Hand-over after the visit to the online home-goods brand

They want a round robot vacuum cleaner with two side brushes and its own charging dock, to sell at 99 euros. Their buyers have small flats with hard floors, and no time to sweep up dust, crumbs and hair. They don't ask for an app or a map.

- Volume: 50,000 a year. Factory cost: 38 euros at most, without the mains adapter.
- The robot must fit under furniture with 95 mm of room. It may be 380 mm across, bristles aside.
- Robot and dock together: 2.5 kg at most, because postage is paid by weight.
- Run time: 1.4 hours at about 20 W, from a 14.4 V battery.
- Speed: at least 0.2 m/s. It should get over door thresholds of 10 mm.
- It must sweep along skirting boards and into corners, hold 0.2 litres of dirt, and be emptied without tools.
- It must notice furniture and stairs, and stop its wheels when someone picks it up.
- It finds the dock by itself. The dock stands loose against a wall, on no more than 210 by 140 mm of floor, and is at most 100 mm high.
- The brand supplies its stock adapter: 19 V, 0.6 A, with a 5.5 x 2.1 mm barrel plug. It must fit the dock, and also the robot directly.
- Three commands on the top, on a surface that wipes clean.
- Several colours, without a new set of tools for each.
- It ships in a single carton by parcel service. They expect drops from 0.8 m on any face.
- Returns eat their margin. A buyer with a screwdriver should be able to change the battery and brushes at home.
- Safety to IEC 60335-2-2, and a battery that may travel by parcel (UN 38.3).

How it is made, and by whom, is up to us.

## Design

**What the brief asks of the machine**

The robot will weigh about 1.8 kg, or 18 N. With some 70% of that on two drive wheels, each carries 6 N. At an assumed friction of 0.8, a tyre can pull 0.8 x 6 = 4.8 N before it slips. The other cases are knocks at 0.25 m/s, thresholds, hair in every turning joint, and parcel drops.

**Decisions**

1. **Suction without a main roller.** A 40 mm roller would push the bin's floor up from 23 to about 42 mm. Even a body of the full 95 mm would then hold only about 0.2 litres, with no gap left under the furniture, and the roller adds a fifth geared drive. On hard floors, two side brushes can feed an 82 mm wide nozzle with a rubber scraper behind it. This serves the 38 euros most, and gives up deep carpet.

2. **No scanner on top.** The body is 84 mm high at its rim. Even a 15 mm turret would make 99 mm, over the limit. The robot drives straight, bumps, turns and drives on. Five infrared sensors look out through a dark front band, and four look down for stairs, one of them at the tail.

3. **Heavy things low, air path short.** The battery lies ahead of the axle and the bin between the wheels, with the fan behind it. A single caster carries the nose. The body is 330 mm across, and 338 mm over the bumpers.

4. **Wheels that follow the floor.** Fixed wheels would hang free when the belly rests on an edge. Each 64 mm wheel therefore sits on a trailing gear case that swings 12 degrees about its motor's axis, 55.8 mm ahead of the axle: 55.8 x sin 12° = 11.6 mm of drop. A 5 N spring, 26.5 mm above the pivot, presses the wheel down with 5 x 26.5 / 55.8 = 2.4 N. At the end of the drop, the arm trips a switch that stops the drives.

5. **One gear set for four drives.** Belts or bought gearboxes would cost more than moulded gears at this volume. Three spur stages of module 0.6 give 4 x 4 x 4.5 = 72 to 1 at the wheels.
   - Wheels: 5,400 rpm / 72 = 75 rpm, or 0.25 m/s. Slip needs 4.8 N x 32 mm = 0.15 N m, and the drive is rated at 0.2. At that torque the last mesh carries 0.2 / 0.0162 = 12 N. A sintered bronze bush beside each wheel takes the axle's load.
   - Brushes: a 15-tooth motor pinion in place of 12 teeth gives 57.6 to 1 and about 150 rpm. The rated 0.04 N m is 0.6 N at the bristle tips. All other gears are the same, so the compound gear is used eight times.

6. **Brushes that give way.** The hubs are elastomer, moulded round three nylon tufts. Each turns in a dish in the belly, so a threshold meets only its cone and soft arms. A felt ring keeps hair out of the shaft.

7. **A caster that turns and climbs.** The 18 mm roller trails by 6 mm. Its 4 mm stem runs in a bore 20 mm long, because a short bore would let it cock. Fins on the fork form a ramp from 3.5 to 12 mm above the floor.

8. **A bumper in two halves.** A single ring needs guides that slide in every direction. Each half here swings 1 degree on a post at the side and presses its own switch, which tells left from right. Each nose also moves 2.6 mm toward the other, so the gap between them is 6 mm. Ribs then take the knock into the chassis wall.

9. **Air.** The fan motor draws 13 W and turns a 55 mm impeller at 14,000 rpm. I expect 5 l/s, still to be tested. Through the 48 x 11 mm throat with its rounded corners, that is 9.6 m/s. A flap keeps the dirt in, and a washable screen protects the pleated filter. Four bars across the fan's eye leave gaps of (26 - 4 x 1.4) / 5 = 4.1 mm when the bin is out. Two would leave almost 8 mm, which a small child's finger may pass. The price is a little less air.

10. **Battery and charging.** 20 W x 1.4 h = 28 Wh. Four 18650 cells of 3.2 Ah hold 14.4 x 3.2 = 46.1 Wh, and take 3.2 / 0.5 = 6.4 h or more to charge at 0.5 A. Cells of 2.2 Ah would hold 31.7 Wh, and only 25.3 Wh once age leaves 80%. The pack is bought with its protection board, so that it can come with its transport test.

11. **Docking nose first.** The caster, receivers and charging pads are all at the nose, so the robot needs no sensors behind to find the dock. A tongue only 5 mm high reaches under the belly, and its fork guides the caster. Contacts on the tower's front would need less floor, but would have to line up with a moving bumper. The robot faces the dock, so its right pad meets the dock's left contact. The contact wires cross inside the dock to suit.

12. **Colour in three mouldings.** Only the two wings and the lid carry the colour. Chassis, deck and bumpers stay dark in every version.

13. **Large mouldings that shrink unequally.** Three slots in the chassis, all aimed at one point, centre the deck. The farthest post is 142 mm away, where an assumed difference in shrinkage of 0.15% makes 0.21 mm. The slots give 0.4 mm each way.

**How the pieces are made**

- Chassis, deck, skin, bumpers, wheel covers and hubs, nozzle, fan, bin cover, dock tower and base: injection-moulded ABS, with walls of about 2 mm for low mass, and draft on deep faces.
- Gear cases and caps: glass-filled nylon, for stiff gear centres. Compound and output gears: acetal. Motor pinions: nylon, pressed over knurled shafts.
- Bin: clear polycarbonate, so that the fill shows. Front band, sensor window and dock cap: infrared-passing polycarbonate.
- Touch panel: moulded acrylic over a capacitive key board.
- Tyres and brush hubs: moulded TPE.
- Gaskets, felt rings and flap: die-cut. Scraper: cut from an extruded profile.
- Charging pads: stamped brass. Dock contacts: stamped phosphor bronze.
- Caster stem: cold-headed steel. Its fork and roller: moulded nylon.
- Springs: coiled steel wire. Lenses: moulded milky polycarbonate.
- Circuit boards: FR4, with soldered parts.
- Bought: motors, battery, microswitches, push latch, bushes, pins, filter pleats, jacks and screws.

**Leads that move, and 19 V that must not stray**

- Every unit has its own lead and plug. The 19 V inlets use a three-way plug of a size that no load has, so a swapped plug can't put 19 V on a motor driver.
- The wheel leads loop under the deck, which gives them slack for the arms' swing.
- Two looms join the top to the main board, with slack to lift the top 100 mm while it is plugged in.

**Order of assembly**

1. Build wheel modules, brush drives and fan on the bench.
2. Fit caster, charging pads, switch, jack, nozzle and stair sensors to the chassis.
3. Add the bumper halves with their springs and switches, then wheel modules, covers, lift switches and arm springs.
4. Screw down brush drives, fan and main board, plug in the leads, and set the front band on the chassis.
5. Build the top on the deck, plug in its two looms, and close the body with six screws from below.
6. Add battery, hatch, brushes and bin.
7. Build the dock: jack into the tower, board into the cap, cap onto the tower, then contacts, base and feet.

At home, a push on the lid unlatches it, and the bin lifts out. Two screws open the battery hatch, and one holds each brush.

**Check against the brief**

- Width: 338 mm of 380. Met.
- Height: 84 mm of 95. Met.
- Mass: about 2.1 kg of 2.5 with the dock. Met by estimate.
- Run time: 1.4 h at 20 W uses 28 / 46.1 = 61% of a new pack. All five motors at their rated points draw 13 + 2 x 3.4 + 2 x 1.5 = 22.8 W, which would empty it in 2.02 h. If age leaves an assumed 80%, that is 36.9 Wh, or 1.62 h at 22.8 W. The electronics add up to 3.3 V x 0.4 A = 1.3 W, which makes it 36.9 / 24.1 = 1.53 h. Cells of 2.2 Ah would then last 1.31 h, and fall short even when new. To be tested.
- Voltage and power: 14.4 V met; 20 W to be measured.
- Speed: 0.25 m/s, at least 0.2 asked. Met.
- Thresholds: to be tested for a square 10 mm edge from a standstill. By friction alone the wheel would need tan 46.6° = 1.06; at 0.8 it climbs 7 mm. The tyre's gaps are therefore 2.2 mm deep and run right across the tread. A square edge sinks into one by half its width, 3.2 / 2 = 1.6 mm, and the next block rests on top of the edge. Lifting the wheel's 6 N then takes 6 x 0.032 x sin 46.6° = 0.14 N m of the rated 0.2. Whether the soft blocks hold, and how loud they run, is to be tested, and so are ramped edges.
- Dirt: 0.2 l asked; 0.24 l in front of the screen, and about 0.21 l below the inlet's rim, which stands 39 mm above the bin's floor. A rim at 22 mm would leave only 0.12 l. The 12.6 mm flap, opened by 65°, needs 12.6 x sin 65° = 11.4 mm above the rim, and the cover lies only 44 mm above that floor. The cover's grip is therefore hollow and stands over the flap: its 8.4 mm make 44 + 8.4 - 39 = 13 mm of room, and the body stays as low as it is. Met by volume; usable filling to be tested. Emptying without tools: met.
- Skirting boards: the bristles reach 7 mm past the bumper at the side. Met.
- Corners: partly missed; about 40 mm stay out of the bristles' reach, even with a brush turned into the corner. Bristles 40 mm longer would run under the drive wheels, so we ask the brand whether this may stay. The model that follows has no remedy for it, and its release waits for the answer.
- Furniture and stairs: to be tested. The robot leaves its dock backward, so the fourth stair sensor looks down 106 mm behind the axle. A hit straight at a bumper's pivot barely moves it, so the controller also counts a wheel motor's current that stays high as a hit, but not the brief jump at a threshold. Whether it rises enough on a slippery floor, where the tyres slip sooner, is to be tested.
- Stop when lifted: provided by both arm switches; to be tested.
- Dock: 187 x 121 mm of floor with its jack, of 210 x 140 mm, and 90 mm high of 100. Met for the dock itself; the adapter's plug stands out further at the side, where 210 - 187 = 23 mm are left. We still have to ask the brand for the plug's length; if it is more, the jack must sit deeper in the tower. Finding it: to be tested.
- Adapter: jacks on dock and robot. Met, but the robot charges only with its main switch on.
- Three wipeable commands, colours, and battery and brush change: met.
- Parcel drops, IEC 60335-2-2 and UN 38.3: to be tested. The single carton and its padding aren't in the model yet, and must be designed before the drops. The top isn't made to be stood on. A child may still try, so the instructions warn against it. What the load would do to lid, deck and battery stays open, and has to be worked out before release.
- Volume: the processes suit 50,000 a year; capacity isn't checked.
- Cost: not costed. The missing roller and turret, brushed motors and shared gears serve it; the larger cells don't. A priced parts list must show whether it keeps to 38 euros.

design.py (build123d, millimetres) builds the pieces and their assembly, and ends with product, the parts list, where each made piece names the folder of its shop programs. Its other words: bodies: what moves as one, the first standing still; joins: how the copies of a body hold; joints: a tree, each at 0 in the pose drawn; stops: copies that meet at the end of a range; couples: gears, screws, belts and cables; followers: pushed along until they touch; rolls: how it runs on the floor; springs: their two ends; cables: drawn only; order: each copy with the way it comes from, and how far; show: about six seconds of the product at work; along: threaded on before the wire is fixed; limbs: a latch, tab or flap that bends as part of its piece; yearly: how many are made in a year; spec: the ratings, loads, sizes and flows of such a product; drives: what moves each axis. Part 1 of 4:

FILE: design.py
"""Round robot vacuum cleaner with two side brushes, and its charging dock."""
import math
from functools import cache

from build123d import *


# Moulding
WALL, RIB, GAP = 2.0, 1.4, 0.3
DRAFT, DEEP_DRAFT, PIN_DRAFT = 1.0, 0.6, 0.7
BOSS, PILOT, CLEAR = 6.0, 2.3, 3.3  # for ST2.9 tapping screws
SMALL_BOSS, SMALL_PILOT, SMALL_CLEAR = 4.6, 1.75, 2.5  # for ST2.2 tapping screws
LEAD_IN, SOCKET_H = 0.4, 2.2
SOCKET_FLOAT, WIDE_CLEAR = 0.4, 3.6  # large mouldings shrink unequally: room each way in their sockets, and screw holes to ISO 273 coarse
PCB = 1.6

# Body; the nose points to -y
BODY_R = 165
BELLY, SEAM, BROW, CROWN = 10, 41, 60, 82
FLOOR = BELLY + WALL
TAIL_Y, TAIL_RISE = 143, 9  # the belly rises behind this line, so that the tail stays clear while the nose is on a 10 mm threshold
DOME = [(1600, 4.7), (61.5, 37), (4, 89)]  # arcs from the crown outward: radius, slope at the end
BAND_EDGE = [(49, -172), (50, -157), (53, -142), (62, -123), (80, -102), (100, -78), (113, -57), (122, -25), (120, 0), (114, 30), (109, 62), (106.5, 100), (106, 170)]
LID_EDGE = [(99.8, -7), (97.5, 15), (94.5, 42), (92, 80), (91, 170)]
PANEL_Y, PANEL_A, PANEL_B, RIM_W, PANEL_TILT = -7, 99.5, 87, 8.5, 1.1
COLLAR = [(74.6, 130, 114), (77.7, 121, 105.5), (79.3, 111, 96), (79.6, 97, 84)]  # level, half width, half length
KEY_Y, KEY_PITCH, KEY_D = -30, 24.5, 16
LENS_TIP, LENS_INNER, LENS_TAIL, LENS_HEEL, LENS_OUTER = (72, -135), (101, -103.5), (128, -66.5), (128.5, -82), (104, -112.5)
LENS_RIBS, LENS_ARC, LENS_ANGLE = 24, (-58, 28), 49  # flutes; the first one's bearing and their spread
WINDOW_REAR, WINDOW_FRONT, WINDOW_NOSE, WINDOW_WAIST = (43.5, -111), (32, -141), -143.5, -115.5
WINDOW_TOP, WINDOW_SLOPE, WINDOW_TAPER = 81.8, 8.5, 38
PUSH_PAD = (134, 44, 28)  # y, width, length
VISOR_END, VISOR_CORNER, VISOR_GATE = -6, 5, (0, -160.4)
WING_BOSSES = [(80, -112), (132, -35), (117, 72)]
BAND_BOSSES = [(53, -114), (108, -7), (99.5, 85)]
RIM_BOSSES = [(72, -16), (40, -77)]
LID_FRONT, HINGE_Y, HINGE_Z, HINGE_D, LID_OPEN = -5.5, 3.2, 74.1, 4.6, 100
CRADLE_X, LID_TOE = 101.2, (-8.3, -0.6)  # the toe from the hinge
LID_PRESS = 0.4  # so far past shut the lid is pressed to work its latch
LID_RIM = BROW + (BODY_R - 0.4 - HINGE_Y) * math.tan(math.radians(LID_PRESS))
LATCH_Y, LATCH, LATCH_SLIDER, LATCH_POP = 141, (8, 8, 13), (5.7, 6.2), 3
JAW_PIVOT, JAW_OPEN, JAW_W, STRIKE_W, STRIKE_L, STRIKE_NECK, STRIKE_BARB = (2.4, 2.4), 35, 5, 3.8, 4.6, 1.7, 4.6  # levels above the deck

# Deck under the skin
DECK, DECK_R = 64, 158
BODY_POSTS, POST_JOINT = [(34, -106), (142, 30), (85, 115)], 40
POST_SOCKET, SKIN_SOCKET, SKIN_SEAT = BOSS + 0.25, BOSS + 0.2, BOSS + 3
KEY_BOARD, KEY_BOARD_AT, KEY_BOARD_HOLE = (92, 26), (0, -34, 76.5), 41
BEACON_BOARD, BEACON_BOARD_AT, BEACON_BOARD_HOLE = (60, 32), (0, -110, 67), 26
EYE_PITCH, EYE_Y, EYE_TURN = 12.5, -12, 35  # on that board: three Minicast receivers, 8.3 high, the outer two turned outward
BLIND, BLIND_T, BLIND_TOP = [(5.3, -119), (5.3, -127), (2.2, -137.5)], 1.5, 77
TOP_PLUGS = {"nose": (0, 1), "corner": (6, 1), "flank": (12, 1), "lamp": (18, 1)}  # under that board
LOCATED_BOSSES = WING_BOSSES[1:] + RIM_BOSSES[:1]
LAMP_BOARD, LAMP_BOARD_AT, LAMP_BOARD_HOLE = (56, 12), (103.5, -100.5, 65), 24
SENSOR_BOARD, SENSOR_BOARD_HOLE, SENSOR_PLUG = (32, 14), 11.5, -11
OBSTACLE_ANGLES, OBSTACLE_R, OBSTACLE_Z = (-72, -36, 0, 36, 72), 151, 50
OBSTACLE_SCREW = OBSTACLE_R - 3.3
LOOM_HOLE = (0, -66)

# Bumper
BUMPER_Z0, BUMPER_Z1, BUMPER_R, BUMPER_GAP, BUMPER_END = 14, 27, 169.5, 6, 88
RECESS_R, LEDGE = 157, BUMPER_Z1 + GAP
BUMPER_PIVOT, BUMPER_GUIDE, BUMPER_FINGER = (154.5, -21.5), (58, -139), (41, -147)
BUMPER_SWING, BUMPER_POST, BUMPER_SPRING_L, BUMPER_RIBS = 1.0, 5, 14, (5, 28, 45, 62)
BUMPER_BAY = [(19, -175), (19, -133), (30, -123), (68, -123), (68, -175)]

# Subminiature microswitch with a hinge lever, on one peg and one screw
SWITCH_L, SWITCH_W, SWITCH_H, SWITCH_HOLES, SWITCH_HOLE_Y, SWITCH_PITCH = 12.8, 6.5, 5.8, 6.5, 5, 5.08
# It trips with the lever's tip 6.8 +-1.5 from the holes and is pressed to 5.3 (Omron D2F-L pattern)
LEVER_PIVOT, LEVER_L, LEVER_T, LEVER_FREE, LEVER_PRESSED = (5.4, -0.9), 13, 0.3, 14, -3.3
SWITCH_PEG, SWITCH_PILOT, SWITCH_RISER = 1.9, 1.55, 3.8

# Gear trains: three spur stages, the same gears for wheels and brushes except the motor's pinion
MODULE, SHIFT, BACKLASH = 0.6, 0.3, 0.1
PINION_T, BRUSH_PINION_T, WHEEL_T, OUTPUT_T = 12, 15, 48, 54
STAGE, LAST_STAGE = MODULE * (PINION_T + WHEEL_T) / 2, MODULE * (PINION_T + OUTPUT_T) / 2
GEAR_U = (-LAST_STAGE - STAGE, -LAST_STAGE)  # the two idlers, from the output axis
WHEEL_MOTOR_U = GEAR_U[0] - STAGE
BRUSH_MOTOR_U = GEAR_U[0] - MODULE * (BRUSH_PINION_T + WHEEL_T) / 2
WHEEL_RATIO = WHEEL_T / PINION_T * WHEEL_T / PINION_T * OUTPUT_T / PINION_T
BRUSH_RATIO = WHEEL_RATIO * PINION_T / BRUSH_PINION_T
GEAR_W, GEAR_FACE, GEAR_L, OUTPUT_W = (2.8, 6.8), 3, 7.5, 10.6  # levels above the motor's face
CASE_H, CASE_R, NOSE_R, CASE_WALL, TAIL_U = 15, 19.7, 14.5, 1.8, 21.5
WAIST_U, WAIST_V = GEAR_U[0] + STAGE / 2, 16.8
PIN_D, PIN_L, PIN_FOOT = 2, 16, 1.1
AXLE_D, STUB_D, HEX_AF, HUB_W, AXLE_END = 8, 5, 6, 20.5, 27
JOURNAL_D, BUSH_D, BUSH_L = AXLE_D - 0.15, 10, 5
MOTOR_D, WHEEL_MOTOR_L, BRUSH_MOTOR_L, WHEEL_MOTOR_HOLES, BRUSH_MOTOR_HOLES = 24.4, 30.8, 18.3, 17, 16
ENCODER_W, ENCODER_R, ENCODER_TERMINAL = -32, 12, 9

# Wheels and their suspension
WHEEL_D, RIM_D, TYRE_W, TREADS = 64, 56, 15, 24
TYRE_STRETCH, RIM_RIB, TYRE_ROOM = 0.3, (0.7, 3), 2.6  # the room on its inner side takes all lean and end float of wheel and arm, 1.4
CASE_X, AXLE_Y, AXLE_Z = 88, 20, WHEEL_D / 2
PIVOT_Y, ARM_DROP, SLEEVE_D, TRUNNION_D = AXLE_Y + WHEEL_MOTOR_U, 12, 28.2, 8
WELL = [(87.6, -51.5), (107.9, -51.5), (107.9, -15), (125.5, -15), (125.5, 54), (87.6, 54)]
WELL_ROOF, WELL_SCREWS = 55, [(81, -8), (81, 46), (114.5, -23.6)]
SPRING_Z, SPRING_L, SPRING_D, LUG_W = 58.5, 32, 5.5, 6  # the length is that from hook to hook
SPRING_HOOK, TONGUE_W = 0.8, 2.4  # the front hook's place, from the pivot; each hook lies in the notch of a tongue, and the deck keeps it there
SPRING_X = CASE_X + TONGUE_W / 2
TONGUE = [(-1, -1.7), (2.2, -1.7), (2.2, 1.5), (0.7, 1.5), (0.7, -0.35), (-1, -0.35)]  # from the hook's wire toward the spring, and up
LIFT_FINGER, LIFT_SWITCH_X = (5.2, 8), 101  # the finger's face from the pivot, and its reach from the motor's face
CASTER_Y, CASTER_TRAIL, ROLLER_D, ROLLER_W, STEM_D = -115, 6, 18, 12, 4
FORK_Z, FORK_TOP, CASTER_BOSS, CASTER_COLLAR, FORK_FINS = 20, 25, 45, 5.6, (-56, -28, 0, 28, 56)

# Side brushes
BRUSH_AT, BRUSH_R, BRUSH_ARMS = (111, -75), 66, 3
BRUSH_POSE = {-1: -128, 1: -94}
BRUSH_CASE_Z, BRUSH_CASE_TURN, FELT_T = 39.2, 27, 3
SEAL_LIP, SEAL_BITE = 0.5, 0.3  # width of the hub's lip, and how far it stands in the felt at the middle of its end float
BRUSH_DISH, BRUSH_DISH_TOP, BRUSH_ARM_R = 38, 16, 16.6  # the hub turns in a dish in the belly, 8 mm above the floor
BRUSH_EARS = [(-43, 22), (-43, -22), (24, 0)]
TUFT_ROOT, TUFT_Z, TUFT_DROOP, TUFT_BEND, TUFT_D = 8, 11.5, 18, 10, 3.4

# Air path
# 5 l/s pass under the nozzle's lips at 12 m/s, through its mouth at 6.4 m/s and up the throat at 9.6 m/s
NOZZLE_Y, NOZZLE_W, THROAT_W, THROAT_L, NOZZLE_TOP, NOZZLE_SCREW = 22, 82, 48, 11, 21, 48.5
NOZZLE_LIP, MOUTH_Y, NOZZLE_PLATE = 4, NOZZLE_Y - 4, (120, 34)
BIN_Y, BIN_W, BIN_L, BIN_Z, BIN_H, BIN_WALL, CHIMNEY_H = 43, 136, 70, 23, 45, 1.8, 41
FILTER_BACK, FILTER_W, FILTER_T, PLENUM = 30.1, 128, 15, 7
SCREEN_T, MESH_T, COVER_SEAL, COVER_GAP = 2.2, 0.3, 1, 0.7
CATCH_W, CATCH_DROP, CATCH_LEDGE, BIN_GRIP = 10, 10, 1.0, 10.2
FLAP_ROOT, FLAP_OPEN = NOZZLE_Y - BIN_Y - THROAT_L / 2, 65
FAN_Y, FAN_Z, FAN_H, EYE_D, IMPELLER_D, BLADES = 98.7, 42.5, 16, 26, 55, 9
FAN_MOTOR_D, FAN_MOTOR_L, FAN_MOTOR_HOLES = 27.7, 32.6, 16
FAN_BACK, FAN_COVER_SCREWS = -6, [(30, 15), (25, -20.5), (-43.2, 6)]
FAN_FEET, FAN_FOOT_Y, FAN_FOOT_Z = (-51, 24), -18.5, FAN_BACK - 6.5
IMPELLER_Z, SHROUD_Z, BLADE_SWEEP, BLADE_MID = 4.8, 13, 50, 19
DUCT, DUCT_END = (-43, -19.3, -25.4, -6), BODY_R - WALL - 0.9
GRILLE_X, GRILLE_Z, GRILLE_SLOTS, GRILLE_PITCH, GRILLE_SLOT = (DUCT[0] + DUCT[1]) / 2, 26.6, 5, 5.2, (3.8, 17)

# Electrics
BATTERY, BATTERY_Y, PLUG_ROOM = (74, 68, 19), -54, (56, 16)
HATCH_SCREW = (44.5, BATTERY_Y)
MAIN_BOARD = [(45, -3), (45, -53), (78, -53), (78, -65), (55, -65), (55, -82), (51, -86)]  # right half
MAIN_BOARD_Z, MAIN_BOARD_HOLES = 38, [(72, -59), (39, -9)]
PLUG_PAIRS = {"wheel": (36, -36), "brush": (46, -80), "bump": (20, -82), "lift": (51, -57), "cliff": (62, -60)}
PLUGS = {"front cliff": (8, -82), "tail cliff": (24, -48), "pads": (-9, -81.5), "keys": (-12.5, -59), "top": (6, -59), "battery": (0, -12), "jack": (25, -8), "switch": (29.5, -19), "fan": (-28, -8)}
KEY_PLUG, BEACON_PLUG, ENCODER_PLUG, DOCK_PLUG = (0, -8), (PLUGS["top"][0], 10.5), (0, 11), (20, 6)
LANE, WIRE_BEND = 53.5, 3.6  # level of the wires under the deck, and their bend radius in diameters
ZH, PH, VH, TOP_ROW = 1.5, 2.0, 3.96, (0, -1, 0)  # pitches of JST plugs; the way from pin 1 in the plugs under the beacon board
LOW_LANE, TOP_LANE, LOOP_Y = 50, 56.5, -6  # ahead of the main board, the top's leads lie above those of the chassis
BUZZER_AT, BUZZER_Z = (-48.2, -67), MAIN_BOARD_Z - 10
REAR_LANE, LEAD_FORKS = BIN_W / 2 + 7, (16, 64)
CLIFFS, CLIFF_Z = [(0, -146, 180), (136, -43, 73), (-136, -43, 107), (8, 126, 180)], 20  # the last one looks down at the tail, beside the fan's motor
PAD_AT, PAD_SIZE, CONTACT_T = (57, -108), (28, 16), 0.4  # beside the caster
ROCKER_AT, ROCKER_Z, JACK_AT = (108, 88), 15.5, (0, 164, 24)

DOCK_AT, DOCK_TURN = (-8, 168), 4
DOCK_W, DOCK_L, DOCK_H, DOCK_CORNER, DOCK_SEAM = 186, 55, 90, 7, 73
DOCK_FRONT = [(5, 12), (50, 11), (60, 9), (67, 5), (71, 0.1), (DOCK_SEAM, 0)]  # level, how far the front is set back
DOCK_NOTCH = (40, 10)  # in the rear edge of its top: place and width
DOCK_BASE, DOCK_TONGUE, DOCK_RIBS = 5, (148, 66), (20, 35, 50, 64)
DOCK_FUNNEL = [(10, -32), (10, -46), (28, -DOCK_TONGUE[1])]
BEAM_X, BEAM_Y, SEPTUM_TOP = 3, -10.5, 84
DOCK_SCREWS, DOCK_PIPE, DOCK_PIPE_Z = [(PAD_AT[0], 22), (30, 44)], (69, 31), 68
DOCK_BOARD, DOCK_BOARD_AT, DOCK_BOARD_HOLE = (76, 26), (0, 38, 74), 33
DOCK_JACK = (DOCK_W / 2 - 0.8, 33, 30)
DOCK_FEET = [(41, -52), (79, 45)]
LEAF_W, LEAF_T, LEAF_R, LEAF_RUNS, LEAF_BENDS = 8, 0.6, 2, (22, 59.5, 8), (4.8, -39.8)


# ---------------------------------------------------------------- outlines and features


def both(points):
    """The points on the right, then their mirror images on the left."""
    return [(side * x, y) for side in (1, -1) for x, y in points]


def discs(points, d):
    with BuildSketch() as sketch:
        with Locations(*points):
            Circle(d / 2)
    return sketch.sketch


def oblongs(points, width, length, r=0):
    with BuildSketch() as sketch:
        with Locations(*points):
            RectangleRounded(width, length, r) if r else Rectangle(width, length)
    return sketch.sketch


def ovals(aims, d):
    """Short slots, each at the first point of a pair and aimed at the second."""
    with BuildSketch() as sketch:
        for point, aim in aims:
            SlotCenterPoint(point, Vector(point) + (Vector(aim) - Vector(point)).normalized() * SOCKET_FLOAT, d)
    return sketch.sketch


def between(x0, x1, y0, y1, r=0):
    return oblongs([((x0 + x1) / 2, (y0 + y1) / 2)], abs(x1 - x0), abs(y1 - y0), r)


def polygon(points, r=0, grow=0):
    clockwise = sum(a[0] * b[1] - a[1] * b[0] for a, b in zip(points, [*points[1:], points[0]])) < 0
    with BuildSketch() as sketch:
        Polygon(*(points[::-1] if clockwise else points), align=None)
        if grow:
            offset(amount=grow, kind=Kind.INTERSECTION)
        if r:
            fillet(sketch.vertices(), r)
    return sketch.sketch


def grown(outline, amount):
    with BuildSketch() as sketch:
        add(outline)
        offset(amount=amount, kind=Kind.INTERSECTION)
    return sketch.sketch


def paired(outline):
    """An outline on the right and its mirror image on the left."""
    with BuildSketch() as sketch:
        add(outline)
        mirror(about=Plane.YZ)
    return sketch.sketch


def drafted(outline, z0, z1, draft=DRAFT):
    """The outline, true at z0, narrowing by the draft toward z1."""
    faces = [face if face.normal_at().Z > 0 else -face for face in outline.faces()]
    solids = extrude(faces, amount=abs(z1 - z0), taper=draft, mode=Mode.PRIVATE).solids()
    return [Pos(0, 0, z0) * (solid if solid.center().Z * (z1 - z0) > 0 else solid.mirror(Plane.XY)) for solid in solids]


def pad(outline, z0, z1, draft=DRAFT):
    add(drafted(outline, z0, z1, draft))


def pocket(outline, z0, z1, draft=DRAFT):
    add(drafted(outline, z0, z1, draft), mode=Mode.SUBTRACT)


def holes(points, d, z0, z1):
    pocket(discs(points, d), z0, z1, 0)


def pilot_holes(points, d, mouth, floor):
    """Cored holes for tapping screws, true to size where the thread grips."""
    return drafted(discs(points, d + 0.1), mouth, floor, PIN_DRAFT)


def pilots(points, d, mouth, floor):
    add(pilot_holes(points, d, mouth, floor), mode=Mode.SUBTRACT)


def lead_in(points, d, mouth, way):
    """Chamfers the mouths of bores that run up (1) or down (-1) from there."""
    add([Solid.make_cone(d / 2 + LEAD_IN, d / 2 - 0.1, LEAD_IN + 0.1, Plane((x, y, mouth), z_dir=(0, 0, way))) for x, y in points], mode=Mode.SUBTRACT)


def sockets(points, d, floor):
    """Seats with a lead-in, in which the ends of bosses stand."""
    pocket(discs(points, d), floor + SOCKET_H, floor)
    lead_in(points, d, floor + SOCKET_H, -1)


def slotted_sockets(aims, d, floor):
    """Seats with a lead-in that hold a boss sideways, and let it float toward its aim and away from it."""
    mouth = floor + SOCKET_H
    pocket(ovals(aims, d), mouth, floor)
    pocket(ovals(aims, d + 2 * LEAD_IN), mouth, mouth - LEAD_IN - 0.1, 45)


def rod(start, way, d, length):
    return Solid.make_cylinder(d / 2, length, Plane(start, z_dir=way))


def turned(profile, arc=360):
    """A profile of (radius, level) points, revolved about z."""
    return revolve(Plane.XZ * polygon(profile), Axis.Z, arc, mode=Mode.PRIVATE)


# ---------------------------------------------------------------- the skin


@cache
def dome(depth=0.0):
    """The body's domed shape, so far under its skin."""
    with BuildPart() as body:
        with BuildSketch(Plane.XZ):
            with BuildLine():
                point, slope = Vector(0, CROWN - depth), 0
                for radius, end in DOME:
                    point = JernArc(point, Vector(1, 0).rotate(Axis.Z, -slope), radius - depth, slope - end) @ 1
                    slope = end
                foot = (point.X + (point.Y - SEAM + 4) * math.tan(math.radians(90 - slope)), SEAM - 4)
                Polyline(point, foot, (0, SEAM - 4), (0, CROWN - depth))
            make_face()
        revolve(axis=Axis.Z)
    return body.part.rotate(Axis.Z, 90)


def tilted(shape):
    """Panel, rim and collar rise a little toward the nose."""
    return shape.rotate(Axis((0, PANEL_Y, CROWN), (1, 0, 0)), -PANEL_TILT)


def layer(outline, top, bottom, shape=dome, level=SEAM):
    """What lies inside the outline between two depths under the skin."""
    with BuildPart() as body:
        pad(outline, level, CROWN + 10, 0)
        add(shape(top), mode=Mode.INTERSECT)
        add(shape(bottom), mode=Mode.SUBTRACT)
    return body.part


def crown(depth):
    return tilted(dome(depth))


def hanging_bosses(points, depth, shape=dome):
    """Screw bosses from under the skin down to the deck."""
    with BuildPart() as body:
        pad(discs(points, BOSS + 0.4), CROWN + 2, DECK, DEEP_DRAFT)
        add(shape(depth - 1.2), mode=Mode.INTERSECT)
        add([pin & shape(depth + 0.1) for pin in pilot_holes(points, PILOT, DECK, CROWN + 2)], mode=Mode.SUBTRACT)
    return body.part


def inside_of(edge, inset=0.0):
    """The field between an edge line and its mirror image."""
    with BuildSketch() as sketch:
        with BuildLine():
            right = Spline(*[(x - inset, y) for x, y in edge])
            left = Spline(*[(inset - x, y) for x, y in edge])
            Line(right @ 0, left @ 0)
            Line(right @ 1, left @ 1)
        make_face()
    return sketch.sketch


def half_moon(inset):
    with BuildSketch() as sketch:
        with Locations((0, PANEL_Y)):
            Ellipse(PANEL_A - inset, PANEL_B - inset)
        add(between(-BODY_R, BODY_R, PANEL_Y - inset, BODY_R), mode=Mode.SUBTRACT)
    return sketch.sketch


def lens_outline(grow=0.0):
    with BuildSketch() as sketch:
        with BuildLine():
            ThreePointArc(LENS_TIP, LENS_INNER, LENS_TAIL)
            Line(LENS_TAIL, LENS_HEEL)
            ThreePointArc(LENS_HEEL, LENS_OUTER, LENS_TIP)
        make_face()
        fillet(sketch.vertices(), 0.5)
        if grow:
            offset(amount=grow)
    return sketch.sketch


def window_outline(grow=0.0):
    (right_rear, left_rear), (right_front, left_front) = both([WINDOW_REAR]), both([WINDOW_FRONT])
    with BuildSketch() as sketch:
        with BuildLine():
            ThreePointArc(left_rear, (0, WINDOW_WAIST), right_rear)
            Line(right_rear, right_front)
            ThreePointArc(right_front, (0, WINDOW_NOSE), left_front)
            Line(left_front, left_rear)
        make_face()
        fillet(sketch.vertices().group_by(Axis.Y)[0], 5)
        if grow:
            offset(amount=grow)
    return sketch.sketch


def visor_opening(grow=0.0):
    """The room of the dark front band in the skirts."""
    with BuildPart() as body:
        with BuildSketch(Plane.YZ) as side:
            Polygon((-BODY_R - 9, SEAM - 9), (VISOR_END + 1 + grow, SEAM - 9), (VISOR_END + grow, BROW + grow), (-BODY_R - 9, BROW + grow), align=None)
            fillet(side.vertices().group_by(Axis.Y)[-1].sort_by(Axis.X)[-1], VISOR_CORNER + grow)
        extrude(amount=BODY_R + 9, both=True)
    return body.part


def collar(depth):
    with BuildPart() as body:
        for level, a, b in COLLAR:
            with BuildSketch(Plane((0, PANEL_Y, level - depth), x_dir=(0, 1, 0), z_dir=(0, 0, 1))):
                Ellipse(a, b, rotation=90)
        loft()
    return tilted(body.part)


@cache
def make_wing_right():
    with BuildPart() as wing:
        add(layer(between(0, BODY_R + 5, -BODY_R - 5, BODY_R) - inside_of(BAND_EDGE, -GAP), 0, WALL))
        add(visor_opening(), mode=Mode.SUBTRACT)
        pocket(lens_outline(), BROW, CROWN, 0)
        add(layer(lens_outline(1.3), -1, 0.6), mode=Mode.SUBTRACT)
        add(hanging_bosses(WING_BOSSES, WALL))
    return wing.part


def make_wing_left():
    with BuildPart() as wing:
        add(make_wing_right())
        mirror(about=Plane.YZ, mode=Mode.REPLACE)
    return wing.part


def make_silver_band():
    with BuildPart() as band:
        add([dome(), collar(0)])
        add([dome(WALL), collar(WALL + 0.4)], mode=Mode.SUBTRACT)
        field = inside_of(BAND_EDGE) - inside_of(LID_EDGE) - half_moon(-GAP) - window_outline(0.15)
        add(drafted(field, SEAM, CROWN + 5, 0), mode=Mode.INTERSECT)
        add(visor_opening(), mode=Mode.SUBTRACT)
        add(hanging_bosses(both(BAND_BOSSES), WALL - 0.5))
    return band.part


def push_pad_outline(grow=0.0):
    with BuildSketch() as sketch:
        with Locations((0, PUSH_PAD[0])):
            Ellipse(PUSH_PAD[1] / 2 + grow, PUSH_PAD[2] / 2 + grow)
    return sketch.sketch


def make_lid():
    outline = inside_of(LID_EDGE, GAP + 0.1) & between(-BODY_R, BODY_R, LID_FRONT, BODY_R + 5)
    top, low, keel = CROWN - 4.4, HINGE_Z - HINGE_D / 2 - 0.3, DECK + 4
    with BuildPart() as lid:
        add(layer(outline, 0, WALL, level=LID_RIM))
        add(layer(push_pad_outline(0.15), -1, 0.7), mode=Mode.SUBTRACT)
        # hinge lugs with stub pins, each on a deep rib whose toe is the stop; 7 N on the open lid tip the robot over first
        lugs = drafted(oblongs(both([(98, HINGE_Y)]), 4, HINGE_D + 0.8), top, low)
        add([lug & drafted(outline, BROW, CROWN, 0)[0] for lug in lugs])
        add([rod((side * 96.6, HINGE_Y, HINGE_Z), (side, 0, 0), HINGE_D, CRADLE_X - 94.8) for side in (1, -1)])
        with BuildSketch(Plane.YZ) as flank:
            y, z = HINGE_Y + LID_TOE[0], HINGE_Z + LID_TOE[1]
            Polygon((y - 0.1, top), (y, z), (y + 2.5, z - 2.5 * math.tan(math.radians(LID_OPEN - 90))), (HINGE_Y + 1, keel), (16, keel), (60, top - 2), (60, top), align=None)
        flank = extrude(amount=BODY_R, both=True, mode=Mode.PRIVATE)
        add([rib & flank for rib in drafted(paired(polygon([(96.3, LID_FRONT), (98.3, LID_FRONT), (91.2, 61), (89.2, 61)])), top, keel, DEEP_DRAFT)])
        # the latch's barbed strike; the cavity forms its barbs through two windows that the push pad covers
        tip, barb, half = DECK + JAW_PIVOT[1], DECK + STRIKE_BARB, STRIKE_W / 2
        with BuildSketch(Plane((0, LATCH_Y, 0), (0, 1, 0), (1, 0, 0))):
            Polygon((-0.6, tip), (0.6, tip), (half + 1.1, tip + 3), (half + 1.1, CROWN), (-half - 1.1, CROWN), (-half - 1.1, tip + 3), align=None)
        point = extrude(amount=STRIKE_L, both=True, mode=Mode.PRIVATE)
        add(drafted(oblongs([(0, LATCH_Y)], STRIKE_L, STRIKE_W + 0.1), barb + 5, tip, DEEP_DRAFT)[0] & point)
        pocket(Pos(0, LATCH_Y) * Rot(0, 0, 90) * paired(between(STRIKE_NECK / 2 - 0.08, half + 0.9, -STRIKE_L / 2 - 0.6, STRIKE_L / 2 + 0.6)), barb + 8, barb, DEEP_DRAFT)
    return lid.part


def make_push_pad():
    with BuildPart() as inlay:
        add(layer(push_pad_outline(), -0.4, 0.7))
    return inlay.part


def make_rim():
    with BuildPart() as rim:
        add(layer(half_moon(0) - half_moon(RIM_W), -2.0, 1.0, crown))
        top = rim.faces().filter_by(GeomType.SPHERE).sort_by(Axis.Z)[-1]
        chamfer(top.edges(), 2.4, 1.3, reference=top)
        # ledge for the panel
        add(layer(half_moon(RIM_W - 3) - half_moon(RIM_W + 4), 1.0, 2.3, crown))
        add(hanging_bosses(both(RIM_BOSSES), 2.3, crown))
    return rim.part


def make_touch_panel():
    with BuildPart() as panel:
        add(layer(half_moon(RIM_W + 0.2), -0.8, 1.0, crown))
        keys = [(k * KEY_PITCH, KEY_Y) for k in (-1, 0, 1)]
        add([layer(discs([key], KEY_D) - discs([key], KEY_D - 2.4), -2, -0.55, crown) for key in keys], mode=Mode.SUBTRACT)
    return panel.part


@cache
def make_lens_right():
    (crown_r, slope), (shoulder_r, _) = DOME[:2]
    centre = Vector(0, crown_r - shoulder_r).rotate(Axis.Z, -slope) + (0, CROWN - crown_r)
    with BuildPart() as lens:
        add(layer(lens_outline(-0.15), 0.6, WALL))
        flute = Pos(centre.X, 0, centre.Y) * Rot(90, 0, 0) * Rot(0, 0, 56) * turned([(shoulder_r - 0.9, 0), (shoulder_r - 0.4, 1.3), (shoulder_r - 0.4, -1.3)], 28)
        add([Rot(0, 0, LENS_ARC[0] + LENS_ARC[1] * k / (LENS_RIBS - 1)) * flute for k in range(LENS_RIBS)], mode=Mode.SUBTRACT)
        add(layer(lens_outline(2.2), WALL, WALL + 1.2))  # flange
    return lens.part


def make_lens_left():
    with BuildPart() as lens:
        add(make_lens_right())
        mirror(about=Plane.YZ, mode=Mode.REPLACE)
    return lens.part


def window_body(depth):
    """The faceted shape of the sensor window, so far under its skin."""
    foot, (right_front, left_front), (right_rear, left_rear) = WINDOW_TOP - 13.5, both([WINDOW_FRONT]), both([(53, -93)])
    with BuildSketch() as plan_view:
        with BuildLine():
            Polyline(right_front, right_rear, left_rear, left_front)
            ThreePointArc(left_front, (0, WINDOW_NOSE), right_front)
        make_face()
        fillet(plan_view.vertices(), 8)
    with BuildPart() as body:
        pad(grown(plan_view.sketch, 4.2 - depth * 1.25), foot, WINDOW_TOP + 2, WINDOW_TAPER)
        split(bisect_by=Plane((0, WINDOW_NOSE + 7, WINDOW_TOP - depth)).rotated((-WINDOW_SLOPE, 0, 0)), keep=Keep.BOTTOM)
    return body.part


def make_sensor_window():
    foot = WINDOW_TOP - 11
    with BuildPart() as window:
        add([window_body(0), dome(0.2)])
        add(drafted(window_outline(), foot, CROWN + 5), mode=Mode.INTERSECT)
        add(dome(WALL), mode=Mode.SUBTRACT)
        add(layer(window_outline(2.5) & between(-50, 50, -BODY_R, WINDOW_WAIST - 4.5), WALL, WALL + 1.2))  # flange
        add(window_body(1.6) & drafted(window_outline(-1.6), foot - 2, CROWN + 5)[0], mode=Mode.SUBTRACT)
    return window.part


def make_visor():
    """The dark band that the obstacle sensors look through."""
    top, lip = BODY_R - 0.4, BODY_R - WALL - 0.2
    with BuildPart() as visor:
        add(turned([(BODY_R, SEAM), (top, BROW), (top - 1.8, BROW), (top - 2, SEAM + 1.6), (lip - 1.5, SEAM + 1.6), (lip - 1.45, SEAM - 3), (lip, SEAM - 3), (lip, SEAM)], 180).rotate(Axis.Z, 180))
        add(Pos(0, -0.5, 0) * visor_opening(-0.15), mode=Mode.INTERSECT)
        pad(discs([VISOR_GATE], 4), SEAM + 1.5, SEAM - 3)  # takes the gate
    return visor.part


# ---------------------------------------------------------------- chassis, deck and bumper


def bumper_way(point):
    """How far and which way a point of the right bumper half moves when it is pressed in."""
    arm = Vector(point) - Vector(BUMPER_PIVOT)
    return Vector(arm.Y, -arm.X) * math.radians(BUMPER_SWING)


def switch_gap(reach):
    """From a microswitch to what presses its lever so far from the lever's pivot, at that piece's stop."""
    return LEVER_T / 2 - LEVER_PIVOT[1] + reach * math.tan(math.radians(LEVER_PRESSED))


# At the bumper's finger: x along the finger, y inward
FINGER = Pos(BUMPER_FINGER) * Rot(0, 0, math.degrees(math.atan2(bumper_way(BUMPER_FINGER).Y, bumper_way(BUMPER_FINGER).X)) - 90)
FINGER_W, FINGER_T, FINGER_NOSE, FINGER_TRAVEL = 15, 2.2, 1.2, bumper_way(BUMPER_FINGER).length
BUMPER_SPRING_X, BUMPER_SPRING_Z = -4.5, LEDGE + WALL + 3.2
BUMP_SWITCH = FINGER * Pos(FINGER_W / 2 + 3, FINGER_T / 2 + FINGER_NOSE + FINGER_TRAVEL + switch_gap(LEVER_PIVOT[0] + 3), LEDGE + WALL + SWITCH_RISER)
# The arm's finger reaches the lift switch only at the end of the wheel's drop
LIFT_REACH = LIFT_FINGER[0] / math.cos(math.radians(ARM_DROP)) + (WELL_ROOF + SWITCH_H / 2 + 2 - AXLE_Z) * math.tan(math.radians(ARM_DROP))
LIFT_SWITCH = Pos(LIFT_SWITCH_X, PIVOT_Y + LIFT_REACH + switch_gap(LIFT_SWITCH_X + LEVER_PIVOT[0] - CASE_X - LIFT_FINGER[1]), WELL_ROOF)


def brush_case_place(side):
    return Pos(side * BRUSH_AT[0], BRUSH_AT[1], BRUSH_CASE_Z) * Rot(0, 0, 90 - side * (90 - BRUSH_CASE_TURN)) * Rot(180, 0, 0)


def plan(place, points):
    return [tuple((place * Pos(point)).position)[:2] for point in points]


def switch_holes(place):
    """The places of a microswitch's screw and of its peg."""
    return plan(place, both([(SWITCH_HOLES / 2, SWITCH_HOLE_Y)]))


def switch_pilot(place):
    return pilot_holes(switch_holes(place)[:1], SWITCH_PILOT, place.position.Z, place.position.Z - SWITCH_RISER - 1)


def bumper_recess(grow=0.0):
    """Where the chassis steps back for the bumper halves and their guides; its lower edge is a ramp for thresholds."""
    top, r = LEDGE + grow, RECESS_R - grow
    with BuildPart() as recess:
        add(turned([(r - 0.3, BELLY + 1.6), (r - 2.4, BELLY), (BODY_R + 5, BELLY), (BODY_R + 5, top), (r, top)], 180).rotate(Axis.Z, 180))
        add(drafted(between(-BODY_R - 9, BODY_R + 9, -BODY_R - 9, grow - 3), BELLY, top + 1), mode=Mode.INTERSECT)
        pad(paired(polygon(BUMPER_BAY, 3, grow)), BELLY, top)
        pad(discs(both([BUMPER_PIVOT]), 16 + 2 * grow), BELLY, top)
    return recess.part


def tub(depth):
    r, z = BODY_R - depth, BELLY + depth
    with BuildPart() as body:
        add(turned([(0, z), (r - 3.6 + depth * 0.6, z), (r - 0.5, BELLY + 3.5 + depth * 0.4), (r, SEAM + depth), (0, SEAM + depth)]).rotate(Axis.Z, 90))
        split(bisect_by=Plane((0, TAIL_Y, z)).rotated((TAIL_RISE, 0, 0)), keep=Keep.TOP)
    return body.part


def grilles():
    """Slots in the rear wall: the exhaust leaves on the left, the fan motor's cooling air on the right."""
    with BuildPart() as slots:
        with BuildSketch(Plane.XZ.offset(-BODY_R - 5)):
            with Locations(*both([(GRILLE_X, GRILLE_Z)])), GridLocations(GRILLE_PITCH, 0, GRILLE_SLOTS, 1):
                RectangleRounded(*GRILLE_SLOT, 1)
        extrude(amount=16)
    return slots.solids()


def hatch_outline(grow=0.0):
    return oblongs([(0, BATTERY_Y + PLUG_ROOM[1] / 2)], BATTERY[0] + 7 + 2 * grow, BATTERY[1] + PLUG_ROOM[1] + 7 + 2 * grow, 4 + grow)


def battery_room(grow=0.0):
    """The battery's place, and behind it the room of its plug."""
    (width, length, _), (room_w, room_l) = BATTERY, PLUG_ROOM
    x, front, back = width / 2 + 0.7, BATTERY_Y - length / 2 - 0.7, BATTERY_Y + length / 2 + 0.7
    half = [(x, front), (x, back), (room_w / 2, back), (room_w / 2, back + room_l)]
    return polygon(half + [(-x, y) for x, y in reversed(half)], 2, grow)


def nozzle_hood(grow):
    with BuildPart() as hood:
        for level, width in ((BELLY - 0.2 + grow, NOZZLE_W + grow), (NOZZLE_TOP - WALL + grow, THROAT_W + 1 + 3 * grow)):
            with BuildSketch(Plane.XY.offset(level)):
                with Locations((0, NOZZLE_Y)):
                    RectangleRounded(width, THROAT_L + 0.8 + 2.6 * grow - (level - BELLY) * 0.05, 3 + grow)
        loft()
    return hood.part


def trunnion_seats():
    return [rod((x, PIVOT_Y, AXLE_Z), (1, 0, 0), d + GAP, 6) for x, d in ((WELL[0][0] - 4, SLEEVE_D), (WELL[1][0] - 2, TRUNNION_D))]


def with_left(parts):
    return [*parts, *[part.mirror(Plane.YZ) for part in parts]]


def wheel_well():
    # The right well, with the cradles and the lower stop of the swing arm
    stop = AXLE_Z - (TAIL_U - WHEEL_MOTOR_U) * math.sin(math.radians(ARM_DROP)) - BOSS / 2
    with BuildPart() as well:
        pad(polygon(WELL, 3, WALL + 0.2), FLOOR, AXLE_Z, DEEP_DRAFT)
        pocket(polygon(WELL, 1, 0.2), AXLE_Z, FLOOR, DEEP_DRAFT)
        add(trunnion_seats(), mode=Mode.SUBTRACT)
        pad(between(WELL[0][0] - 1, CASE_X + 12, AXLE_Y + TAIL_U - 2.6, AXLE_Y + TAIL_U + 0.2), FLOOR, stop)
    return well.part


def bin_bay():
    # Walls and rails of the bin, with the hood of the nozzle
    bay = oblongs([(0, BIN_Y)], BIN_W, BIN_L, 6)
    with BuildPart() as walls:
        pad(grown(bay, 2.6), FLOOR, DECK - WALL - GAP, DEEP_DRAFT)
        pocket(grown(bay, 0.3), DECK - WALL, FLOOR, DEEP_DRAFT)
        pocket(between(-50, 50, BIN_Y + BIN_L / 2 - 3, BIN_Y + BIN_L / 2 + 5), DECK, FLOOR)
        pocket(oblongs([(0, BIN_Y)], BIN_W + 12, CATCH_W + 6), DECK, BIN_Z + BIN_H - CATCH_DROP - 6)
        pad(oblongs(both([(40, BIN_Y - BIN_L / 2 - 0.5)]), 4, 2), FLOOR, DECK - WALL - GAP, DEEP_DRAFT)  # they hold the bin against the fan's gasket
        pad(oblongs(both([(56, BIN_Y + 10)]), RIB + 0.2, 30), FLOOR, BIN_Z)
        # forks that carry the leads from the rear; the deck shuts them
        pad(oblongs(both([(REAR_LANE + 1, y) for y in LEAD_FORKS]), 13, 2.4), FLOOR, DECK - WALL - GAP, DEEP_DRAFT)
        pocket(oblongs(both([(REAR_LANE + 1.7, y) for y in LEAD_FORKS]), 7.2, 6), DECK, LANE - 0.9)
        add(nozzle_hood(WALL))
    return walls.part


def battery_bay():
    # With the seat of the hatch and two rests for the main board
    (_, length, height), ears = BATTERY, both([HATCH_SCREW])
    roof = FLOOR + height + GAP + WALL
    with BuildPart() as bay:
        pad(hatch_outline(WALL), FLOOR, FLOOR + WALL)
        pad(battery_room(WALL), FLOOR, roof)
        pad(discs(ears, 13.6), FLOOR, FLOOR + 4.5)
        pad(discs(ears, BOSS), FLOOR, FLOOR + 12)
        pad(oblongs([(0, BATTERY_Y - length / 2 + 3.4), (0, BATTERY_Y + 6)], 16, RIB), roof, MAIN_BOARD_Z)
        pocket(oblongs([PLUGS["battery"]], 16, 14, 2), roof, roof - WALL - 1, 0)
    return bay.part


def bumper_seats():
    # Posts, spring seat and switch seat of the right bumper half
    seat, guides = FINGER_T / 2 + BUMPER_SPRING_L, [BUMPER_PIVOT, BUMPER_GUIDE]
    risers, level = switch_holes(BUMP_SWITCH), BUMP_SWITCH.position.Z
    with BuildPart() as seats:
        pad(discs(guides, BOSS), LEDGE + WALL, LEDGE + 9)
        pad(discs(guides, BUMPER_POST), LEDGE, BUMPER_Z1 - WALL - GAP)
        pad(FINGER * between(BUMPER_SPRING_X - 3.5, BUMPER_SPRING_X + 3.5, seat - 0.05, seat + 1.8), LEDGE + WALL, BUMPER_SPRING_Z + 3.5, DEEP_DRAFT)
        add(FINGER * rod((BUMPER_SPRING_X, seat + 1, BUMPER_SPRING_Z), (0, -1, 0), 3.4, 3))
        pad(discs(risers, SMALL_BOSS), LEDGE + WALL, level)
        pad(discs(risers[1:], SWITCH_PEG), level, level + 3, 0)
    return seats.part


def bumper_window():
    reach, seat, (left, right) = FINGER_TRAVEL + FINGER_NOSE + 2, FINGER_T / 2 + BUMPER_SPRING_L - 0.05, (BUMPER_SPRING_X - 2.8, BUMPER_SPRING_X + 2.8)
    return FINGER * polygon([(-9, -2), (9, -2), (9, reach), (right, reach), (right, seat), (left, seat), (left, reach), (-9, reach)])


FAN_SCREWS = [(x, FAN_Y - FAN_FOOT_Z) for x in FAN_FEET]

def make_chassis():
    # A tub that carries every module
    caster, nozzle_screws, hatch_screws = [(0, CASTER_Y)], both([(NOZZLE_SCREW, NOZZLE_Y)]), both([HATCH_SCREW])
    cliffs = [Pos(x, y) * Rot(0, 0, turn) for x, y, turn in CLIFFS]
    cliff_posts = [point for place in cliffs for point in plan(place, [(SENSOR_BOARD_HOLE, 0)])]
    brush_posts = [point for side in (1, -1) for point in plan(brush_case_place(side), BRUSH_EARS)]
    bosses = [(both(WELL_SCREWS), AXLE_Z), (brush_posts, BRUSH_CASE_Z - WALL), (both(MAIN_BOARD_HOLES), MAIN_BOARD_Z), (FAN_SCREWS, FAN_Z + FAN_FOOT_Y)]
    wheel_slot = [(WELL[0][0], PIVOT_Y), (WELL[1][0], PIVOT_Y), *WELL[2:5], (WELL[1][0] - 1, WELL[4][1]), (WELL[1][0] - 1, AXLE_Y + 17.5), (WELL[0][0], AXLE_Y + 17.5)]
    room = tub(WALL) - bumper_recess(WALL)
    with BuildPart() as chassis:
        add(tub(0))
        add([bumper_recess(), room], mode=Mode.SUBTRACT)
        add([bin_bay(), battery_bay(), *with_left([wheel_well(), bumper_seats()])])
        # caster well, brush seats, cliff sensor hoods, switch well, the buzzer's sound pipe and the jack's flat
        add([*drafted(discs(caster, 43), FLOOR, FORK_TOP + 3),
             *drafted(discs(both([BRUSH_AT]), BRUSH_DISH + 5.6), FLOOR, BRUSH_DISH_TOP + WALL),
             *drafted(discs(both([BRUSH_AT]), 30), FLOOR, BRUSH_CASE_Z - CASE_H - WALL - GAP),
             *drafted(Sketch([place * oblongs([(0, 0)], 15.4, 11.6, 2) for place in cliffs]), FLOOR, CLIFF_Z),
             *drafted(oblongs([ROCKER_AT], 29, 23, 4), FLOOR, ROCKER_Z + 1.6),
             *drafted(discs([BUZZER_AT], 13.6), FLOOR, BUZZER_Z),
             drafted(between(-8, 8, JACK_AT[1] - 2.65, JACK_AT[1] - 0.5), FLOOR, JACK_AT[2] + 8, DEEP_DRAFT)[0] & tub(0.5)])
        # screw bosses, and pipes for the screws that close the body, whose sockets locate the deck's posts
        add([*[boss for points, top in bosses for boss in drafted(discs(points, BOSS + 0.3), FLOOR, top, DEEP_DRAFT)],
             *drafted(discs(cliff_posts, SMALL_BOSS), FLOOR, CLIFF_Z),
             *drafted(discs(nozzle_screws, SMALL_BOSS), FLOOR, FLOOR + 5),
             *drafted(discs(both(BODY_POSTS), 11), FLOOR, POST_JOINT + SOCKET_H, DEEP_DRAFT)])
        # three slots aimed at one point centre the deck however it shrinks; the other three posts only stand in wide sockets
        front, flank, rear = [both([post]) for post in BODY_POSTS]
        slotted_sockets([(post, (0, flank[0][1])) for post in front[:1] + flank], POST_SOCKET, POST_JOINT)
        sockets(front[1:] + rear, POST_SOCKET + 2 * SOCKET_FLOAT, POST_JOINT)
        # rooms that open downward
        add([nozzle_hood(0),
             *drafted(hatch_outline(0.2), BELLY, FLOOR),
             *drafted(discs(caster, 39), BELLY, FORK_TOP + 1),
             *drafted(discs(both([BRUSH_AT]), 26), BELLY, BRUSH_CASE_Z - CASE_H),
             *drafted(Sketch([place * oblongs([(k * 3.45, 0)], 5.7, 8.6) for place in cliffs for k in (1, -1)]), BELLY, CLIFF_Z, DEEP_DRAFT),
             *drafted(oblongs([ROCKER_AT], 25, 19, 2), BELLY, ROCKER_Z),
             *drafted(discs([BUZZER_AT], 10), BELLY, BUZZER_Z - WALL),
             *drafted(discs(both(BODY_POSTS), 7.4), BELLY, POST_JOINT - WALL, DEEP_DRAFT)], mode=Mode.SUBTRACT)
        add([*drafted(discs(hatch_screws, 10), BELLY, FLOOR + 2.5),
             *drafted(discs(both([BRUSH_AT]), BRUSH_DISH), BELLY, BRUSH_DISH_TOP),
             *drafted(battery_room(), FLOOR, FLOOR + BATTERY[2] + GAP)], mode=Mode.SUBTRACT)
        # a tall boss guides the caster's stem, and the fork turns on its narrow collar
        pad(discs(caster, STEM_D + 4), FORK_TOP + 1, CASTER_BOSS)
        pad(discs(caster, CASTER_COLLAR + 2), FORK_TOP + 1, FORK_TOP, 45)
        # openings for wheels, suction, exhaust, the fan motor's cooling air, sound, bumper fingers, switch and charging pads
        add([*drafted(paired(polygon(wheel_slot, 1, -0.05)), BELLY, FLOOR, 0),
             *drafted(oblongs([(0, NOZZLE_Y)], THROAT_W, THROAT_L, 3), NOZZLE_TOP - 3, NOZZLE_TOP, 0),
             *grilles(),
             *drafted(discs([BUZZER_AT], 7), BUZZER_Z - WALL, BUZZER_Z, 0),
             *drafted(paired(bumper_window()), LEDGE, LEDGE + WALL, 0),
             *drafted(oblongs([ROCKER_AT], 19.1, 12.8), ROCKER_Z, ROCKER_Z + 2, 0),
             *drafted(oblongs(both([(PAD_AT[0] + k * (PAD_SIZE[0] / 2 + 0.1), PAD_AT[1]) for k in (1, -1)]), 1.6, 8), BELLY, FLOOR, 0),
             rod(JACK_AT, (0, 1, 0), 11, 3), rod(JACK_AT, (0, -1, 0), 8.1, 4)], mode=Mode.SUBTRACT)
        # cored holes: places, diameter, from, to; the tall bosses are cored from below too
        cored = [*[(points, PILOT, top, max(top - 12, FLOOR)) for points, top in bosses],
                 (hatch_screws, PILOT, FLOOR, FLOOR + 10.5), (both([BUMPER_PIVOT, BUMPER_GUIDE]), PILOT, BUMPER_Z1 - WALL - GAP, LEDGE + 7.7),
                 (cliff_posts, SMALL_PILOT, CLIFF_Z, FLOOR), (nozzle_screws, SMALL_PILOT, BELLY, FLOOR + 3.8)]
        add([*[pin for points, d, mouth, floor in cored for pin in pilot_holes(points, d, mouth, floor)], *with_left(switch_pilot(BUMP_SWITCH)),
             *[pin for points, top in bosses[:3] for pin in drafted(discs(points, 3.2), BELLY, top - 13.5)],
             *drafted(discs(both(BODY_POSTS), WIDE_CLEAR), POST_JOINT - WALL, POST_JOINT, 0),
             *drafted(discs(caster, STEM_D + 0.2), FORK_TOP, CASTER_BOSS, 0)], mode=Mode.SUBTRACT)
    return chassis.part


def obstacle_place(angle):
    """The board's sensor looks outward, its socket inward."""
    return Rot(0, 0, angle) * Pos(0, -OBSTACLE_R - PCB, OBSTACLE_Z) * Rot(-90, 0, 180 * (angle < 0))


def lamp_place(side):
    return Pos(side * LAMP_BOARD_AT[0], *LAMP_BOARD_AT[1:]) * Rot(0, 0, side * LENS_ANGLE)


def deck_core():
    """All that lies under the middle of the deck's plate and flange."""
    far = BODY_R + 120
    return turned([(0, 0), (far, 0), (far, BROW - 1), (DECK_R - 0.75, BROW - 1), (DECK_R - 2.25, DECK - 1), (0, DECK - 1)])


def blind_outline():
    return polygon([(x - BLIND_T / 2, y) for x, y in BLIND] + [(x + BLIND_T / 2, y) for x, y in reversed(BLIND)])


def make_deck():
    # The inner top that carries skin, lid and upper boards
    under, flange = DECK - WALL, BODY_R - WALL - 0.4
    lamp_posts = [point for side in (1, -1) for point in plan(lamp_place(side), both([(LAMP_BOARD_HOLE, 0)]))]
    round_the_nose = lambda outline: Sketch([Rot(0, 0, angle) * outline for angle in OBSTACLE_ANGLES])
    with BuildPart() as deck:
        add(turned([(0, DECK), (DECK_R - 1.5, DECK), (DECK_R, BROW), (flange, BROW), (flange + 0.05, BROW - WALL), (DECK_R - 1.5, BROW - WALL), (DECK_R - 3, under), (0, under)]).rotate(Axis.Z, 90))
        # rear wall under the lid's edge
        rear = turned([(flange - 1, BROW), (BODY_R - 0.35, BROW), (BODY_R, SEAM), (BODY_R - 1.8, SEAM), (BODY_R - 2.1, BROW - WALL), (flange - 1, BROW - WALL)], 180)
        add(rear & drafted(between(GAP - LID_EDGE[-1][0], LID_EDGE[-1][0] - GAP, 100, BODY_R + 9), SEAM, BROW + 1, DEEP_DRAFT)[0])
        # openings for bin, fan, wheels, wiring and the lift switches' screws
        pocket(oblongs([(0, BIN_Y)], BIN_W + 1.2, BIN_L + 1.2, 6.5), DECK, under, 0)
        pocket(oblongs([(0, BIN_Y)], BIN_W + 7, 18, 2) + between(-35, 29, BIN_Y + BIN_L / 2 - 2, FAN_Y - FAN_BACK + 0.8, 2), DECK, under, 0)
        pocket(paired(between(WELL[1][0] - 5, WELL[3][0] + 3, AXLE_Y - 21, AXLE_Y + 21, 2)), DECK, under, 0)
        pocket(oblongs([LOOM_HOLE], 36, 16, 6), DECK, under, 0)
        pocket(oblongs([(0, BEACON_BOARD_AT[1] + TOP_PLUGS["lamp"][1])], 2 * TOP_PLUGS["lamp"][0] + 8, 11, 2), DECK, under, 0)
        pocket(paired(Pos(LAMP_BOARD_AT[:2]) * Rot(0, 0, LENS_ANGLE) * oblongs([(0, 0)], 11, 8, 1)), DECK, under, 0)
        holes(both(switch_holes(LIFT_SWITCH)[:1]), 6, DECK, under)
        # sockets locate wings, band and rim before their screws go in
        # the band has a round one and a slot at its nose, and a lengthwise slot for the end of each springy arm, which keeps the seams to lid and wing
        right, left = both(BAND_BOSSES[:1])
        plain, slotted = both(LOCATED_BOSSES) + [right], [(left, right), *[((x, y), (x, 0)) for x, y in both(BAND_BOSSES[-1:])]]
        pad(discs(plain, SKIN_SEAT) + ovals(slotted, SKIN_SEAT), DECK, DECK + SOCKET_H)
        sockets(plain, SKIN_SOCKET, DECK)
        slotted_sockets(slotted, SKIN_SOCKET, DECK)
        holes(both(WING_BOSSES + RIM_BOSSES), CLEAR, DECK, under)
        holes(both(BAND_BOSSES), WIDE_CLEAR, DECK, under)
        # posts to the chassis
        pad(discs(both(BODY_POSTS), BOSS + 0.5), under, POST_JOINT, DEEP_DRAFT)
        pilots(both(BODY_POSTS), PILOT, POST_JOINT, POST_JOINT + 12)
        pocket(discs(both(BODY_POSTS), 3.4), DECK, POST_JOINT + 13.5)
        # cradles of the lid's pins, its stops beside them, and the seat of its latch
        cradle, toe = both([(CRADLE_X, HINGE_Y)]), Vector(HINGE_Y, HINGE_Z) + Vector(LID_TOE).rotate(Axis.Z, LID_OPEN)
        pad(oblongs(cradle, 3, 14), DECK, HINGE_Z + 1.6)
        pad(oblongs(cradle, WALL, 36), DECK, DECK + 4)
        add([rod((x - 3, y, HINGE_Z), (1, 0, 0), HINGE_D + 0.2, 6) for x, y in cradle], mode=Mode.SUBTRACT)
        pocket(oblongs(cradle, 6, HINGE_D + 0.2), HINGE_Z, HINGE_Z + 2, 0)
        pad(paired(between(95, CRADLE_X, toe.X - 0.03, toe.X + 4)), DECK, toe.Y + 1.2)
        pocket(oblongs([(0, LATCH_Y)], LATCH[1] + 0.1, LATCH[0] + 0.1), DECK, under, 0)
        # each obstacle sensor: two slotted posts, the boss of the screw under its edge, and a blind between its two eyes
        middle, low, high = -OBSTACLE_R - PCB / 2, OBSTACLE_Z - SENSOR_BOARD[1] / 2, OBSTACLE_Z + SENSOR_BOARD[1] / 2
        pad(round_the_nose(oblongs(both([(SENSOR_BOARD[0] / 2, middle)]), 3.6, 4.8)), under, OBSTACLE_Z - 2, DEEP_DRAFT)
        pocket(round_the_nose(oblongs([(0, middle)], SENSOR_BOARD[0] + GAP, PCB + 0.25)), OBSTACLE_Z - 2, high, 0)
        pad(round_the_nose(discs([(0, -OBSTACLE_SCREW)], BOSS + 0.2)), under, low, DEEP_DRAFT)
        pilots([point for angle in OBSTACLE_ANGLES for point in plan(Rot(0, 0, angle), [(0, -OBSTACLE_SCREW)])], PILOT, low, low + 12)
        add([blind & deck_core() for blind in drafted(round_the_nose(between(-0.65, 0.65, -flange + 0.6, middle - PCB)), DECK - 1, OBSTACLE_Z - 4, DEEP_DRAFT)])
        # posts of key, beacon and lamp boards
        for points, top in ((both([(KEY_BOARD_HOLE, KEY_BOARD_AT[1])]), KEY_BOARD_AT[2]), (both([(BEACON_BOARD_HOLE, BEACON_BOARD_AT[1])]), BEACON_BOARD_AT[2]), (lamp_posts, LAMP_BOARD_AT[2])):
            pad(discs(points, SMALL_BOSS + 0.2), DECK, top)
        pad(discs(lamp_posts[::3], SMALL_BOSS), under, under - 4)  # the inner two stand over the sensors' bosses
        pilots(lamp_posts, SMALL_PILOT, LAMP_BOARD_AT[2], under - 2.8)
        pilots(both([(KEY_BOARD_HOLE, KEY_BOARD_AT[1])]), SMALL_PILOT, KEY_BOARD_AT[2], DECK)
        pad(discs(both([(BEACON_BOARD_HOLE, BEACON_BOARD_AT[1])]), SMALL_BOSS), under, under - 2)
        pilots(both([(BEACON_BOARD_HOLE, BEACON_BOARD_AT[1])]), SMALL_PILOT, BEACON_BOARD_AT[2], under - 0.8)
        # two blinds narrow the middle receiver's view to 10 degrees each way, and leave the outer ones a side each
        pad(paired(blind_outline()), DECK, BLIND_TOP, DEEP_DRAFT)
        pad(oblongs([(0, KEY_BOARD_AT[1] + KEY_BOARD[1] / 2 - 1.2)], 50, RIB + 0.2), DECK, KEY_BOARD_AT[2])
    return deck.part


def bumper_ends():
    """The plan of the right half's two ends."""
    nose, tail, r = BUMPER_GAP / 2, BODY_R * math.cos(math.radians(BUMPER_END)), BUMPER_R
    return polygon([(nose, -140), (nose, -BODY_R), (nose + 12, -BODY_R - 9), (r + 9, -r - 9), (r + 4.5, -tail - 12), (BODY_R, -tail), (140, -tail)])


def bumper_core(top):
    """All that lies inside the middle of the bumper's skin, up to a level."""
    return turned([(0, BUMPER_Z0), (BUMPER_R - 1, BUMPER_Z0), (BUMPER_R - 1.3, BUMPER_Z1 - 4.6), (BODY_R + 0.2, top), (0, top)])
